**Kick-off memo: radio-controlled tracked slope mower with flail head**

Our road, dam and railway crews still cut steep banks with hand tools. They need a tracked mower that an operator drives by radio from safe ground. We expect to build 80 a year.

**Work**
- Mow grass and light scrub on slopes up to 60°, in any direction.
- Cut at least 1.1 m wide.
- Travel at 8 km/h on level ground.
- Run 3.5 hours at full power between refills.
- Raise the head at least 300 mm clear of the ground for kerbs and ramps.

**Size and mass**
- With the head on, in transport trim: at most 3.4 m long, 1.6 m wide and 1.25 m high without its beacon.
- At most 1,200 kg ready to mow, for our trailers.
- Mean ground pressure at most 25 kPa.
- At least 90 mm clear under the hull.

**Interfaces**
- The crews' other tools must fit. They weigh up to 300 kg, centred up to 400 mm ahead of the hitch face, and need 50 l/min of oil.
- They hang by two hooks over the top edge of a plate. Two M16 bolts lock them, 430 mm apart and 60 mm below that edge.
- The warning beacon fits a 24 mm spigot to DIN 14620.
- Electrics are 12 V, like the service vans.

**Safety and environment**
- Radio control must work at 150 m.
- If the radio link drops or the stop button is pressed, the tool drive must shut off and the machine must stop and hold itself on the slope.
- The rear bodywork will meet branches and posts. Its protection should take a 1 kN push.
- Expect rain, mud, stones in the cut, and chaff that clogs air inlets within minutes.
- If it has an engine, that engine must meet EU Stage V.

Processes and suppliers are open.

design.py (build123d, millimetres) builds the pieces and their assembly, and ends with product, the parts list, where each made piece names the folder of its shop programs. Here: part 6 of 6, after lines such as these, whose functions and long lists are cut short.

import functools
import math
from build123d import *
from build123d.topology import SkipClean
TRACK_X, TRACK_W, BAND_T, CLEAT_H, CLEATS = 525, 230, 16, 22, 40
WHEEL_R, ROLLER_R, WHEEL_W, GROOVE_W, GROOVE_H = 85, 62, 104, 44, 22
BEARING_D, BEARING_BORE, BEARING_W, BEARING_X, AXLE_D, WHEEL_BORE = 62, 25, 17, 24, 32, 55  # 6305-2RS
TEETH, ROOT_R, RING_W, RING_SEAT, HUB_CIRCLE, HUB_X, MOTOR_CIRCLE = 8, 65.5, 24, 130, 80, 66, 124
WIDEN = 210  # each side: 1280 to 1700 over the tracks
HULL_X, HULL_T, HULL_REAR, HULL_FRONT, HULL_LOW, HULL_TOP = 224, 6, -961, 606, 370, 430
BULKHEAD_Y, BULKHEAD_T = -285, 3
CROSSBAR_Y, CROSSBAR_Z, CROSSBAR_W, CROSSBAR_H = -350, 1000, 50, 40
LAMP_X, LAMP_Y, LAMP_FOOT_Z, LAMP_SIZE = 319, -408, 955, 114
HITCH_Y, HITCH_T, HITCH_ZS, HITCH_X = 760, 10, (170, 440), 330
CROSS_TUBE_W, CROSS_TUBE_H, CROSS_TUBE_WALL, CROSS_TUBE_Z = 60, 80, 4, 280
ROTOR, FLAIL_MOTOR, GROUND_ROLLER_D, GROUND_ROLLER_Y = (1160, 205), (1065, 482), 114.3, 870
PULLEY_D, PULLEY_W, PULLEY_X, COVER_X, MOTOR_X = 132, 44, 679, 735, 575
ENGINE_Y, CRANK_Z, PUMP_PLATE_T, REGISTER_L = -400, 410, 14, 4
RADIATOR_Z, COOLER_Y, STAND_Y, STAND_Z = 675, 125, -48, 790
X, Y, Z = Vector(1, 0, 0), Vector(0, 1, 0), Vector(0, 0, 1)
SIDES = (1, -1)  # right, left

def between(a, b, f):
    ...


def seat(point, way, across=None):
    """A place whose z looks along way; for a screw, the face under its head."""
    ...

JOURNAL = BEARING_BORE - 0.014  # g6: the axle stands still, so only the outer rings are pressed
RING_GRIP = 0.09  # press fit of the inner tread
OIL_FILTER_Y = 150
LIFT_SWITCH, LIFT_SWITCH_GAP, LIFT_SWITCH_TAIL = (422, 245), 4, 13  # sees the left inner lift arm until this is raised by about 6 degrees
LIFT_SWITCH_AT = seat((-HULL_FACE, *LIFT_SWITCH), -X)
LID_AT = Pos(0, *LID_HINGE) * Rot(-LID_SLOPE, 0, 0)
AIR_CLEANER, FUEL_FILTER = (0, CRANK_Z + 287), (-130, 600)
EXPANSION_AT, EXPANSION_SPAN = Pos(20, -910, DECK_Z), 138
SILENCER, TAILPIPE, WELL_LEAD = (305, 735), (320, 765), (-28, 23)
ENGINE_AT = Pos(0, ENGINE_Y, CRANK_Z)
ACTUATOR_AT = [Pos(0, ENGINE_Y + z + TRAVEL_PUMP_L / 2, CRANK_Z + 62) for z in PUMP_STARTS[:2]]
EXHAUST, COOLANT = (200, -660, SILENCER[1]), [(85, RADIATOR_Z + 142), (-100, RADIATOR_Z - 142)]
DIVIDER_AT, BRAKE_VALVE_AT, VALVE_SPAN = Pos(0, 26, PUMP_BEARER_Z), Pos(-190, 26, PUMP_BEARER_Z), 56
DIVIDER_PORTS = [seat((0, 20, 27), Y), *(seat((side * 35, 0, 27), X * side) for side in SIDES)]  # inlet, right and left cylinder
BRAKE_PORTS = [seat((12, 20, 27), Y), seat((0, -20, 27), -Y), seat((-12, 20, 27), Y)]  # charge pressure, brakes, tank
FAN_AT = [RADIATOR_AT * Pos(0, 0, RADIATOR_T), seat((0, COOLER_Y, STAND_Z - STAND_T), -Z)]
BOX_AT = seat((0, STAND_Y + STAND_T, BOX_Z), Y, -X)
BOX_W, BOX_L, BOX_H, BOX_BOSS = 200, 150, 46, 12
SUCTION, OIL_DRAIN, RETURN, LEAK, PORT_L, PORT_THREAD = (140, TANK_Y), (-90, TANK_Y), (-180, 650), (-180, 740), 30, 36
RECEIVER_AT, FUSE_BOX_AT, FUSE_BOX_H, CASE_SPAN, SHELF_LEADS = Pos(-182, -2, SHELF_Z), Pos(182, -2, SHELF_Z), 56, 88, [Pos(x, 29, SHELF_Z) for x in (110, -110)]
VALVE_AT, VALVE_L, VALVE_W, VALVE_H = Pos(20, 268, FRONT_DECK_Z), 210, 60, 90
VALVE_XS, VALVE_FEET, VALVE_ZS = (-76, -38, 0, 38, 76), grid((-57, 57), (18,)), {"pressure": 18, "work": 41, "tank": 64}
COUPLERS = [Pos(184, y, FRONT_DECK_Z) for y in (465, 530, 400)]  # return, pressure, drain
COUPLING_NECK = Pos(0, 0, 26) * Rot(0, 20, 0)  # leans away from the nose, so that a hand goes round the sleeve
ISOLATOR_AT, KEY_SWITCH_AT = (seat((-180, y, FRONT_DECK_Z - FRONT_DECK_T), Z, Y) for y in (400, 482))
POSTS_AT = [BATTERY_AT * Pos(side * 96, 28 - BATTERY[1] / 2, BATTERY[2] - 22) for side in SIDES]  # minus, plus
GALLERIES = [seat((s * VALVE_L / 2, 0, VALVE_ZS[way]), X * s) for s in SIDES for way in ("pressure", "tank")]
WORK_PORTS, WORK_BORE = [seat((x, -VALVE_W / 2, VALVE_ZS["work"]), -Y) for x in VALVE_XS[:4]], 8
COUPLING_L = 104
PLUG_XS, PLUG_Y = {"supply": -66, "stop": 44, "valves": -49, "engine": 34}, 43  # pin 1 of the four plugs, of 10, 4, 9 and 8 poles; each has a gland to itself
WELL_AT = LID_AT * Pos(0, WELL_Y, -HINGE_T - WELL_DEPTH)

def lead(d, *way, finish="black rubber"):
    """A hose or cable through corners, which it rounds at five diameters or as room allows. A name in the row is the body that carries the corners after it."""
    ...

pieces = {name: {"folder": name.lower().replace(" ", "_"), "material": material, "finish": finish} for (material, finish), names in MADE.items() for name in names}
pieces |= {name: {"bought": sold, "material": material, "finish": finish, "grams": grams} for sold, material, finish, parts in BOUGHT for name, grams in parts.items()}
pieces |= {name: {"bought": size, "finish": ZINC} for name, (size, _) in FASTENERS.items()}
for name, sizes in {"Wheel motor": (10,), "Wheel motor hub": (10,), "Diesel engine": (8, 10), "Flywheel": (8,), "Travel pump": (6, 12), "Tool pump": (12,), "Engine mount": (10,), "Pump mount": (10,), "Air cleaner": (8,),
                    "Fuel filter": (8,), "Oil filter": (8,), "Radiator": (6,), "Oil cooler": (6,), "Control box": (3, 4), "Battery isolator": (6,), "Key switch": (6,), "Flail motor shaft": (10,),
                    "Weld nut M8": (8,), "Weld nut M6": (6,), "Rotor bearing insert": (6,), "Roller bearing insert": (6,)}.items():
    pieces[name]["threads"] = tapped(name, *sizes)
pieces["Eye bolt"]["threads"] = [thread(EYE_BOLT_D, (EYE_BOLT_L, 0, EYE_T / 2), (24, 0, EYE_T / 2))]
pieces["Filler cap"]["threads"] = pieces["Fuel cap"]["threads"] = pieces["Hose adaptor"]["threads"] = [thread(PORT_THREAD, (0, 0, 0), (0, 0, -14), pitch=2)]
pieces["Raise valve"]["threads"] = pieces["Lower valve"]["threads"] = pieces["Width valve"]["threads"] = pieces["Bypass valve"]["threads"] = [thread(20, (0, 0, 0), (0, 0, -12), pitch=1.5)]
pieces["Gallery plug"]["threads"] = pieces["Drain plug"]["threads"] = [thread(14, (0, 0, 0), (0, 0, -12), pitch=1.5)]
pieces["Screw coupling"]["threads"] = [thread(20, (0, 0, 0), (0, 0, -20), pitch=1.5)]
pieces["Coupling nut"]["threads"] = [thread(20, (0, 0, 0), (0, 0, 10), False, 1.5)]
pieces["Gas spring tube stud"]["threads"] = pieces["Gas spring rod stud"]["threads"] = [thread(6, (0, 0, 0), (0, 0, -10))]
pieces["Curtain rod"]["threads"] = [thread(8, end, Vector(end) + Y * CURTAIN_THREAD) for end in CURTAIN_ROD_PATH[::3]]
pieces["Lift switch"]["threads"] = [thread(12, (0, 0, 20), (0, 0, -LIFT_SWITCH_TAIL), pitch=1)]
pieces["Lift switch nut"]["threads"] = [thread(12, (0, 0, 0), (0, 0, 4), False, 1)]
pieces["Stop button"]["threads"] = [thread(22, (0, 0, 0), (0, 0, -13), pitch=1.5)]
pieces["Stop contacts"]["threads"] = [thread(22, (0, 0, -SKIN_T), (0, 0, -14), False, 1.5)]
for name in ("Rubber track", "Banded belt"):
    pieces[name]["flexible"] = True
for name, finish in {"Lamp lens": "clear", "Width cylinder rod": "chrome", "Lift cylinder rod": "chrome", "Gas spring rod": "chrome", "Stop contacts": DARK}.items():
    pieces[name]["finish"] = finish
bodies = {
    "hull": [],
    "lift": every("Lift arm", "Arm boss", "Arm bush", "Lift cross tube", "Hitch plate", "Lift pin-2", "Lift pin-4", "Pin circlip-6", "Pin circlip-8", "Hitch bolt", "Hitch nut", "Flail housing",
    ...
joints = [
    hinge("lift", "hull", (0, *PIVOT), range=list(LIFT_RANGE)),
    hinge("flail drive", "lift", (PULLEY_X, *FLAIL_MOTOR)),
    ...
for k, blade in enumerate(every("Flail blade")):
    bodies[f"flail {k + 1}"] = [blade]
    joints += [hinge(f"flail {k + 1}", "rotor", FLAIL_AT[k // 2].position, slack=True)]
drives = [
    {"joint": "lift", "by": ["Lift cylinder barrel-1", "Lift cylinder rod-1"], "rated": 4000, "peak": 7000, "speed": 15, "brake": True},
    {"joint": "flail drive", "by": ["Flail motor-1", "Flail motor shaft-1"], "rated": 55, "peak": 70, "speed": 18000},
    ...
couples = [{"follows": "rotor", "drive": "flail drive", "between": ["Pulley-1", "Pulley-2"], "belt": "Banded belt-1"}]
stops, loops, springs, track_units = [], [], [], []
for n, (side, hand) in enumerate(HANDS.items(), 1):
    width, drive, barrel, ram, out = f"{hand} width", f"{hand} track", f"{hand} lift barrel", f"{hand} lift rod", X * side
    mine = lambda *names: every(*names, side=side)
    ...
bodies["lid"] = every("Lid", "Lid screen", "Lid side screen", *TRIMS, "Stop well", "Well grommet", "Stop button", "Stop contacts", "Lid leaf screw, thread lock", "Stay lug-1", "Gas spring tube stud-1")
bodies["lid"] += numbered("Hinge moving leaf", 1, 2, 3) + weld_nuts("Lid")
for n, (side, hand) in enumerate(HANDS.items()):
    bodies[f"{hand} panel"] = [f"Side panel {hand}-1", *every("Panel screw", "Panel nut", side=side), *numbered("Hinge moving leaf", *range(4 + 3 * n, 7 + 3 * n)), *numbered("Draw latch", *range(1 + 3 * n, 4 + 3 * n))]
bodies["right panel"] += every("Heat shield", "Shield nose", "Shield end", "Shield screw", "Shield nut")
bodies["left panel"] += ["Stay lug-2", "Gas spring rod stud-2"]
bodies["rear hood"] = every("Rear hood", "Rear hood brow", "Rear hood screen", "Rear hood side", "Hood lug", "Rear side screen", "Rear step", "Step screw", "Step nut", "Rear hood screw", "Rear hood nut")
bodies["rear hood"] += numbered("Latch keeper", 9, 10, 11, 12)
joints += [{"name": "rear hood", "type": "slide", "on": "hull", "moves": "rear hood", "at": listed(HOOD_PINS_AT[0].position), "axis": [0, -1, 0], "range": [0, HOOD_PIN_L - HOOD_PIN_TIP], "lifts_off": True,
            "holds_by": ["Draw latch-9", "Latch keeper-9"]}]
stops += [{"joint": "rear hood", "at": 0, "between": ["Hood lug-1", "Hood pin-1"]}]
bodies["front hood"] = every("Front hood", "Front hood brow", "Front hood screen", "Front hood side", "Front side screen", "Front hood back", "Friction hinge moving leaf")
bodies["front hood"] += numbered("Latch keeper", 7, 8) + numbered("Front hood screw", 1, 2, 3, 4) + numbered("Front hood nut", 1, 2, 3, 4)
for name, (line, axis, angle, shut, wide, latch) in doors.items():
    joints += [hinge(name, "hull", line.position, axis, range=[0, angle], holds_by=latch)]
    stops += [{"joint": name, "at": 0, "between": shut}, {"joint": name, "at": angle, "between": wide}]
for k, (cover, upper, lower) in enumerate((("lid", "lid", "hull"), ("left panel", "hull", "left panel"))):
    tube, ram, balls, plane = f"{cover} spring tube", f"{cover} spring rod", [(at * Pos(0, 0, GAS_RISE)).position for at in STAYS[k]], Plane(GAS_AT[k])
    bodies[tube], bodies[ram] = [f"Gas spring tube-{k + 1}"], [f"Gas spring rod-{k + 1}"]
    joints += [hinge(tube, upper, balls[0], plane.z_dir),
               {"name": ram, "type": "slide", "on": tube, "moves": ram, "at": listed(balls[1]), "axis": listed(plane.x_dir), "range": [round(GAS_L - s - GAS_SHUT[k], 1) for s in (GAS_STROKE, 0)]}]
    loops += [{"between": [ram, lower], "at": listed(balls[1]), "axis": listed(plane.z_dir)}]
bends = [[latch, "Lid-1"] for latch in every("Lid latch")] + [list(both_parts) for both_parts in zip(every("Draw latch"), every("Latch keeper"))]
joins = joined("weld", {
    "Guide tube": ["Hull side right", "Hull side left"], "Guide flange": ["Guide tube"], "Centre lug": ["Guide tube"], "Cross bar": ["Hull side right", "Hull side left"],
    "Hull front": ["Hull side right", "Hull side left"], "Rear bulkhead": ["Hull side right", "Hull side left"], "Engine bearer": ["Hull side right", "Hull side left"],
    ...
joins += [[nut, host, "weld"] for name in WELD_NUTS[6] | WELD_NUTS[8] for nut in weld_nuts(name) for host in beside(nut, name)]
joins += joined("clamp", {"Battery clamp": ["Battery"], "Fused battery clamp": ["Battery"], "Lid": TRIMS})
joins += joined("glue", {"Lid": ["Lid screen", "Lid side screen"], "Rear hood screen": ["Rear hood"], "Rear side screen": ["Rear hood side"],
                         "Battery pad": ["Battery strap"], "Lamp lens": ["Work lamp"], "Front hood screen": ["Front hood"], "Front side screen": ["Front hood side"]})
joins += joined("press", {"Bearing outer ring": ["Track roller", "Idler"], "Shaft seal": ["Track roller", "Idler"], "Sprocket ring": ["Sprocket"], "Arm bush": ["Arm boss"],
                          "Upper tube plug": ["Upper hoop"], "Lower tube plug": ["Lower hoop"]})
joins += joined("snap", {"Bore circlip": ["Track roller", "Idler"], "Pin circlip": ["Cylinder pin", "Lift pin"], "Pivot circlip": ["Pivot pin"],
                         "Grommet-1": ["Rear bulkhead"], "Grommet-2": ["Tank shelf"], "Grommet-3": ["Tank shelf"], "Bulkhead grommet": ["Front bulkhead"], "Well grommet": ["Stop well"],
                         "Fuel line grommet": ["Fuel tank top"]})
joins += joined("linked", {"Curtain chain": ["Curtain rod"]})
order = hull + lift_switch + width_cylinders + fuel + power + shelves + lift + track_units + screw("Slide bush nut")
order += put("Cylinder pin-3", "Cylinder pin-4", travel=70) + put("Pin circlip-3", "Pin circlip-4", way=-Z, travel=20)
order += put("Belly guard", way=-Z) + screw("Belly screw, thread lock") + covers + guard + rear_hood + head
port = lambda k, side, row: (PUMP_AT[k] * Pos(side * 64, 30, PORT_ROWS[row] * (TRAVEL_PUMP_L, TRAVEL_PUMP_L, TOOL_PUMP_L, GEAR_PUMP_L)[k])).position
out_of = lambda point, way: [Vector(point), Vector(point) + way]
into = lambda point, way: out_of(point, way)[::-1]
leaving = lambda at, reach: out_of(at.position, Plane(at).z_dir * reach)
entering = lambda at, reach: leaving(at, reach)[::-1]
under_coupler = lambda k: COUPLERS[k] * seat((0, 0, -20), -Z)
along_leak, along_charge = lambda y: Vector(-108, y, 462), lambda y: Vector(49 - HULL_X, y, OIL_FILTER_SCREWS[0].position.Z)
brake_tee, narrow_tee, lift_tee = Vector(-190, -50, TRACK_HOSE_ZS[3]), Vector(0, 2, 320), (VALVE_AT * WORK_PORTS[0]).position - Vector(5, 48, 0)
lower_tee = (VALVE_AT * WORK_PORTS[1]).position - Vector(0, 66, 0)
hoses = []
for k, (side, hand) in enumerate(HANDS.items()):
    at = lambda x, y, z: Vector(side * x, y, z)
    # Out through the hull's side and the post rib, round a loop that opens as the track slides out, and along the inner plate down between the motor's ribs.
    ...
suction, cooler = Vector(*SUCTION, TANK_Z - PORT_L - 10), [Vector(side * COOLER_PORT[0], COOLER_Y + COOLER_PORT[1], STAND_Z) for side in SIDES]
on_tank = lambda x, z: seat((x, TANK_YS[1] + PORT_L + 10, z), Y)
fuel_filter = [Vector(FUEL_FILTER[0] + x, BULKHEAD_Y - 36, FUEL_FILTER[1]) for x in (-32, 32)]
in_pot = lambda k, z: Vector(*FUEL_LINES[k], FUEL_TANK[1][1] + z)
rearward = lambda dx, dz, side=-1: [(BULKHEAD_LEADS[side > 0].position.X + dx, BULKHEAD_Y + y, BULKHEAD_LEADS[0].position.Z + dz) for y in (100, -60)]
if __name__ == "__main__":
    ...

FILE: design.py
    hoses += [
        lead(32, *out_of(suction, Z * -85), *into(port(3, 1, 0), X * 125)),
        lead(20, *out_of(port(2, 1, 1), X * 76), (150, 70, 353), (140, 380, 350), *entering(under_coupler(1), 64)),
        lead(20, *leaving(under_coupler(0), 64), (195, 200, 350), (195, 60, 350), *into(port(2, 1, 0), X * 120)),
        lead(15, *out_of(port(3, 1, 1), X * 55), (170, 195, 440), *entering(VALVE_AT * GALLERIES[0], 46)),
        lead(15, *leaving(VALVE_AT * GALLERIES[1], 56), *into(cooler[0], Z * -110)),
        lead(20, *out_of(cooler[1], Z * -130), *entering(on_tank(*RETURN), 100)),
        lead(13, (VALVE_AT * WORK_PORTS[0]).position, lift_tee),
        lead(13, (VALVE_AT * WORK_PORTS[1]).position, lower_tee),
        lead(11, *leaving(VALVE_AT * WORK_PORTS[2], 45), (10, 195, 340), (0, 73, 348), *entering(DIVIDER_AT * DIVIDER_PORTS[0], 40)),
        lead(11, *leaving(VALVE_AT * WORK_PORTS[3], 45), (45, 195, 346), (40, 90, 346), (30, 70, 297), (10, 30, 297), narrow_tee),
        # charge line
        lead(15, *out_of(port(3, -1, 1), X * -55), (-105, 160, 460), (-120, 200, 625), *into(along_charge(OIL_FILTER_Y + 45), Y * 65)),
        lead(15, along_charge(OIL_FILTER_Y - 45), along_charge(-230), *into(port(0, -1, 1), X * -35)),
        lead(13, along_charge(-110), (-110, -110, 490), (135, -175, 480), *into(port(1, 1, 1), X * 60)),
        lead(13, along_charge(0), *into(port(2, -1, 1), X * -60)),
        lead(13, along_charge(60), (-172, 85, 380), *entering(BRAKE_VALVE_AT * BRAKE_PORTS[0], 42)),
        lead(13, *leaving(BRAKE_VALVE_AT * BRAKE_PORTS[1], 18), brake_tee),
        # leak line
        lead(28, along_leak(-200), along_leak(135), (-105, 160, 660), *entering(on_tank(*LEAK), 110)),
        lead(20, *out_of(port(0, -1, 0), X * -85), (-150, -230, 397), along_leak(-200)),
        lead(15, *out_of(port(1, 1, 0), X * 55), (100, -90, 520), (-40, -78, 485), along_leak(-70)),
        lead(20, *out_of(port(2, -1, 0), X * -130), along_leak(15)),
        lead(13, *leaving(BRAKE_VALVE_AT * BRAKE_PORTS[2], 42), (-200, 80, 390), along_leak(20)),
        lead(13, *leaving(under_coupler(2), 44), (60, 380, 350), (-45, 195, 345), (-95, 90, 350), along_leak(45)),
        # coolant, air and fuel
        *(lead(34, (x, HULL_REAR + 30, z), (x, ENGINE_Y - 445, z)) for x, z in COOLANT),
        lead(9, *out_of((EXPANSION_AT * Pos(0, 44, 12)).position, Y * 30), (COOLANT[0][0], ENGINE_Y - 385, 880), (COOLANT[0][0], ENGINE_Y - 385, CRANK_Z + 425)),
        lead(54, (-108, BULKHEAD_Y - 140, AIR_CLEANER[1]), (-108, ENGINE_Y - 72, AIR_CLEANER[1])),
        lead(9, *out_of(in_pot(0, 10), Z * 235), (-90, 175, 390), (-125, 105, 375), *rearward(15, -3), (-65, -315, 530), *into(fuel_filter[1], X * 30)),
        lead(9, *out_of(fuel_filter[0], X * -55), (-200, -600, 570), (-160, -600, 570)),
        lead(9, *out_of((-94, ENGINE_Y - 165, CRANK_Z + 365), X * -65), (-170, -420, 560), *rearward(13, 8)[::-1], (-140, 90, 520), (-60, 190, 380), *into(in_pot(1, 60), Z * 205)),
    ]
    sleeve = [(248, 478, 685), (262, 535, 760), (325, 700, 835), "lift", (400, 870, 815), (466, 1005, 728), (450, 1060, 630)]
    hoses += [lead(78, *sleeve, finish="#2c2d2b fabric")]
    on_coupler = lambda k: COUPLERS[k] * COUPLING_NECK * Pos(0, 0, COUPLING_L)
    hoses += [lead(20, *leaving(on_coupler(0), 40), (295, 460, 680), sleeve[1]), lead(20, *leaving(on_coupler(1), 25), (255, 485, 665), sleeve[1]), lead(13, *leaving(on_coupler(2), 50), (235, 460, 695), sleeve[1])]
    flail_port = lambda y: Vector(MOTOR_X - 124, FLAIL_MOTOR[0] + y, FLAIL_MOTOR[1] + 62)
    hoses += [lead(18, "lift", between(*sleeve[-2:], 0.8), *into(flail_port(y), Z * 50), finish="chrome") for y in (-24, 24)]
    hoses += [lead(13, "lift", between(*sleeve[-2:], 0.8), (385, FLAIL_MOTOR[0], 570), *into((MOTOR_X - 150, *FLAIL_MOTOR), X * -42))]

    # Battery rail, 12 V from the 60 Ah battery and the 55 A alternator. Each cable has its fuse on the plus post: starter (150 A, 35 mm2) 250 A, fuse box (16 mm2) 80 A, alternator (10 mm2) 70 A.
    #   The isolator lies in the minus line, ahead of the engine block and the fuse box.
    # Key rail, 12 V 60 A, from the fuse box's main relay, which the key switch closes; each branch has its fuse there, and each cable has its return core:
    #   radiator fan 15 A and cooler fan 10 A, each with its own driver; the engine's speed actuator 3 A; receiver 0.2 A; controller 15 A;
    #   by relays that the controller switches: starter solenoid 30 A, glow plugs 30 A (before the start, with the fans at rest), lamps 4.5 A, and both pump actuators, 3 A each.
    # CAN: one pair from the board's J1 to the junction in the fuse box, and from there in their supply cables to receiver, pump actuators with their position sensors, speed actuator and fans.
    # SAFE rail, 12 V 12 A, behind the board's relays K1 and K2. Each is held by one loop of J2 through the receiver and the stop button, and the processor can drop both.
    #   It feeds twelve high-side outputs, each with a resetting fuse and a read-back to the processor: J3 the five valves and the brake valve, 1.7 A each, and the tool pump's solenoid, 1.2 A;
    #   J4 the engine's fuel solenoid, 1.5 A; J1 the four relays in the fuse box. Without it the brakes close, the pumps spring to neutral and the engine stops.
    # Logic rail, 5 V 0.2 A from the board's regulator: J4 reads oil pressure, coolant temperature and engine speed through the engine loom, and oil temperature at the filter.
    #   It also feeds the board's own two-axis tilt sensor. J4 gives the lift switch 12 V and reads it: without its signal the lift counts as raised.
    # Each plug has one sheathed cable, which fills its gland and branches outside the box.
    in_box = lambda x, y, z=30: (BOX_AT * Pos(x, y, z)).position
    plug = lambda name, row, end: [in_box(PLUG_XS[name] + 8, row * PLUG_Y), in_box(PLUG_XS[name] + 8 + end * 10, row * PLUG_Y), in_box(end * (BOX_W / 2 - 12), row * 35), in_box(end * (BOX_W / 2 + 54), row * 35)]
    fused = lambda k, reach: out_of((POSTS_AT[1] * Pos(16 * k, -30, 30)).position, Z * reach)
    switch = lambda at, x, reach: out_of((at * Pos(x, -22, -32)).position, X * reach)
    fuses = lambda column, row, reach: out_of((FUSE_BOX_AT * Pos(16 * column, 12 * row, FUSE_BOX_H)).position, Z * reach)
    receiver = (RECEIVER_AT * Pos(14.5, 0, 50)).position
    well = lambda x, y, z: (WELL_AT * Pos(x, y, z)).position
    on_lid = lambda x, y, z: (LID_AT * Pos(x, y, z)).position
    on_engine = lambda x, y, z: (ENGINE_AT * Pos(x, y, z)).position
    down = lambda k, dx, dy: [(SHELF_LEADS[k] * Pos(dx, dy, z)).position for z in (70, -40)]
    over_valves = lambda x: VALVE_AT.position + Vector(x, -78, VALVE_H + 75)
    engine_fork, under_bar = Vector(-185, -480, 600), CROSSBAR_Z - CROSSBAR_H / 2
    loom = [
        lead(12, *fused(1, 50), (25, 215, 690), (160, 105, 500), *rearward(8, -8, 1), (155, -430, 535), on_engine(140, -66, 125), finish="red rubber"),
        lead(9, *fused(0, 60), (100, 220, 705), *fuses(1, 2, 70)[::-1], finish="red rubber"),
        lead(8, *fused(-1, 90), (40, 185, 715), (175, 110, 495), *rearward(10, 8, 1), (185, -480, 517), (185, -650, 555), *into(on_engine(150, -335, 165), Y * 40), finish="red rubber"),

        lead(12, *out_of((POSTS_AT[0] * Pos(0, -30, 14)).position, Z * 65), (130, 230, 630), (100, 215, 385), (-45, 395, 370), *switch(ISOLATOR_AT, -10, 45)[::-1]),
        lead(12, *switch(ISOLATOR_AT, 10, 33), (-60, 180, 420), (-135, 220, 490), (-185, 80, 475), *rearward(-11, -9), (-175, -505, 440), on_engine(-118, -120, 40)),
        lead(9, *switch(ISOLATOR_AT, 10, 145), (110, 216, 400), (175, 115, 620), *fuses(0, 2, 40)[::-1]),
        lead(7, *switch(KEY_SWITCH_AT, 0, 230), (130, 215, 410), (160, 100, 590), *fuses(-1, 2, 35)[::-1]),
        lead(12, *plug("supply", -1, -1)[:3], in_box(-FUSE_BOX_AT.position.X + 16, -35), fuses(-1, -1, 0)[0]),
        lead(7, *fuses(0, 1, 30), (150, 62, 600), (-150, 62, 600), *into(receiver, Z * 25)),
        lead(12, *plug("stop", -1, 1)[:3], in_box(-receiver.X, -35), receiver),
        lead(12, *plug("valves", 1, -1), (170, 50, 670), over_valves(VALVE_XS[0] - 20)),
        *(lead(6, over_valves(x + 12), *into(VALVE_AT.position + Vector(x, -32, VALVE_H + 48), Y * -24)) for x in VALVE_XS),
        lead(6, over_valves(VALVE_XS[0] - 20), (-120, 185, 590), (-200, 85, 510), *into((BRAKE_VALVE_AT * Pos(0, 0, 110)).position, Z * 60)),
        lead(6, over_valves(VALVE_XS[0]), (-30, 100, 510), *into((0, -30, CRANK_Z + 66), Z * 25)),
        lead(12, *plug("engine", 1, 1), (-150, 30, 650), *down(1, 0, -6), *rearward(0, 0), (-180, -430, 550), engine_fork),
        lead(7, engine_fork, (-180, -520, 640), *into(on_engine(-88, -160, 220), X * -45)),
        lead(7, engine_fork, (-205, -560, 610), (-190, -770, 590), on_engine(-145, -370, 160)),
        lead(6, (SHELF_LEADS[1] * Pos(0, -6, -20)).position, (-150, 90, 505), *into(along_charge(OIL_FILTER_Y) + Z * 18, Z * 32)),
        lead(5, between((-150, 90, 505), (-175, 150, 500), 0.3), (-207, 212, 490), (-207, 212, 352), (-199, LIFT_SWITCH[0], 352), *entering(LIFT_SWITCH_AT * seat((0, 0, -LIFT_SWITCH_TAIL), -Z), 18)),
        lead(7, *fuses(-1, 1, 30), *down(0, 10, 10), (70, -60, 510), (70, -318, 510), (ACTUATOR_AT[0] * Pos(27, 0, 35.5)).position),
        lead(7, *fuses(-1, 0, 90), *down(0, 0, 14), (65, -55, 515), (60, -175, 510), (ACTUATOR_AT[1] * Pos(27, 0, 35.5)).position),
        lead(7, *fuses(0, 0, 47), *down(0, -10, 10), (-95, -80, 515), *rearward(3, 15), (-160, -455, 620), *into(on_engine(-130, -200, 200), Z * 45)),
        lead(6, *fuses(1, 0, 60), *down(0, 13, -2), *rearward(-8, 8, 1), (140, -420, 550), on_engine(140, -66, 138)),
        lead(8, *fuses(1, -1, 45), *down(0, 5, -12), *rearward(-8, -8, 1), (160, -440, 593), (85, -455, 760), on_engine(80, -150, 328)),
        lead(8, *fuses(0, -1, 75), *down(0, -9, -7), (-120, -130, 515), *rearward(4, -14), (-150, -890, 465), (-120, -920, 460), (-120, -1050, 460), (-60, -1112, 560), (0, -1116, RADIATOR_Z), (FAN_AT[0] * Pos(0, 0, 68)).position),
        lead(8, *fuses(1, 1, 40), (100, 75, 665), *into((FAN_AT[1] * Pos(0, 0, 68)).position, Z * -30)),
        lead(7, *out_of(receiver, Z * 25), *down(1, -6, 12), *rearward(-7, 13), (-200, -320, 560), (-185, -345, 735), (-120, -345, 810), "lid", on_lid(-100, -80, -28), on_lid(-20, -330, -60),
             well(0, 40, -74), well(0, 0, -72), well(0, 0, -45)),
        lead(14, (-100, CROSSBAR_Y - 10, under_bar - 8), "lid", (-95, -440, 950), well(-40, 120, 66), well(*WELL_LEAD, 64), well(*WELL_LEAD, -66), on_lid(-110, -240, -85), on_lid(-130, -80, -30),
             "hull", (-155, -430, 775), (-195, -430, 685), (-190, -415, 575), (-205, -370, 550), *rearward(-14, 3)[::-1], (-180, -15, 500), (55, 100, 495), (165, 85, 660), *fuses(1, -2, 45)[::-1]),
        *(lead(6, (side * (LAMP_X - 50), LAMP_Y + 4, LAMP_FOOT_Z + 50), (side * (LAMP_X - 50), CROSSBAR_Y - 32, LAMP_FOOT_Z + 50), (side * 240, CROSSBAR_Y - 30, under_bar - 4),
               (-100, CROSSBAR_Y - 10, under_bar - 8)) for side in SIDES),
    ]
    cables = hoses + loom
    turns = lambda mm: round(math.degrees(mm / (WHEEL_R + BAND_T / 2)))
    product = {
        "name": "radio-controlled tracked slope mower with flail head",
        "yearly": 80,
        "pieces": pieces, "bodies": bodies, "joins": joins, "joints": joints, "stops": stops, "loops": loops, "couples": couples, "springs": springs, "bends": bends, "drives": drives, "cables": cables, "order": order,
        "tools": [{"on": "Hitch plate-1", "at": [0, HITCH_Y + HITCH_T, CROSS_TUBE_Z], "payload_kg": 300}],
        "tolerances": {
            **{name: {"features": [{"at": [JOURNAL / 2, 0, end * (BEARING_X + BEARING_W / 2)], "size": [-0.006, 0.007]} for end in SIDES]} for name in ("Axle", "Tension axle")},
            "Sprocket": {"features": [{"at": [(RING_SEAT + RING_GRIP) / 2, 0, -(GROOVE_W + RING_W) / 2], "size": "h5"}]},
            "Sprocket ring": {"features": [{"at": [RING_SEAT / 2, 0, -(GROOVE_W + RING_W) / 2], "size": "H6"}]},
        },
        "rolls": {"along": [0, 1, 0], "wheels": []},  # it runs on its tracks, and no wheel touches the ground
        "show": [
            {"move": {"lift": 25, "crank": 1080, "radiator fan": 720, "cooler fan": 720}, "seconds": 1.2},
            {"move": {"right width": WIDEN, "left width": WIDEN, "flail drive": 720, "crank": 2160}, "seconds": 1.4},
            {"move": {"lift": 0, "flail drive": 1800, "crank": 3240, "right swashplate": 10, "left swashplate": 10}, "seconds": 1},
            {"move": {"roll": 900, "right track": turns(900), "left track": turns(900), "ground roller": 900, "flail drive": 5400, "crank": 5400}, "seconds": 2.6, "steady": True},
        ],
        "spec": {"grams": 1050000, "volts": 12, "use": "vehicle, outdoor", "rpm": 3000},
    }
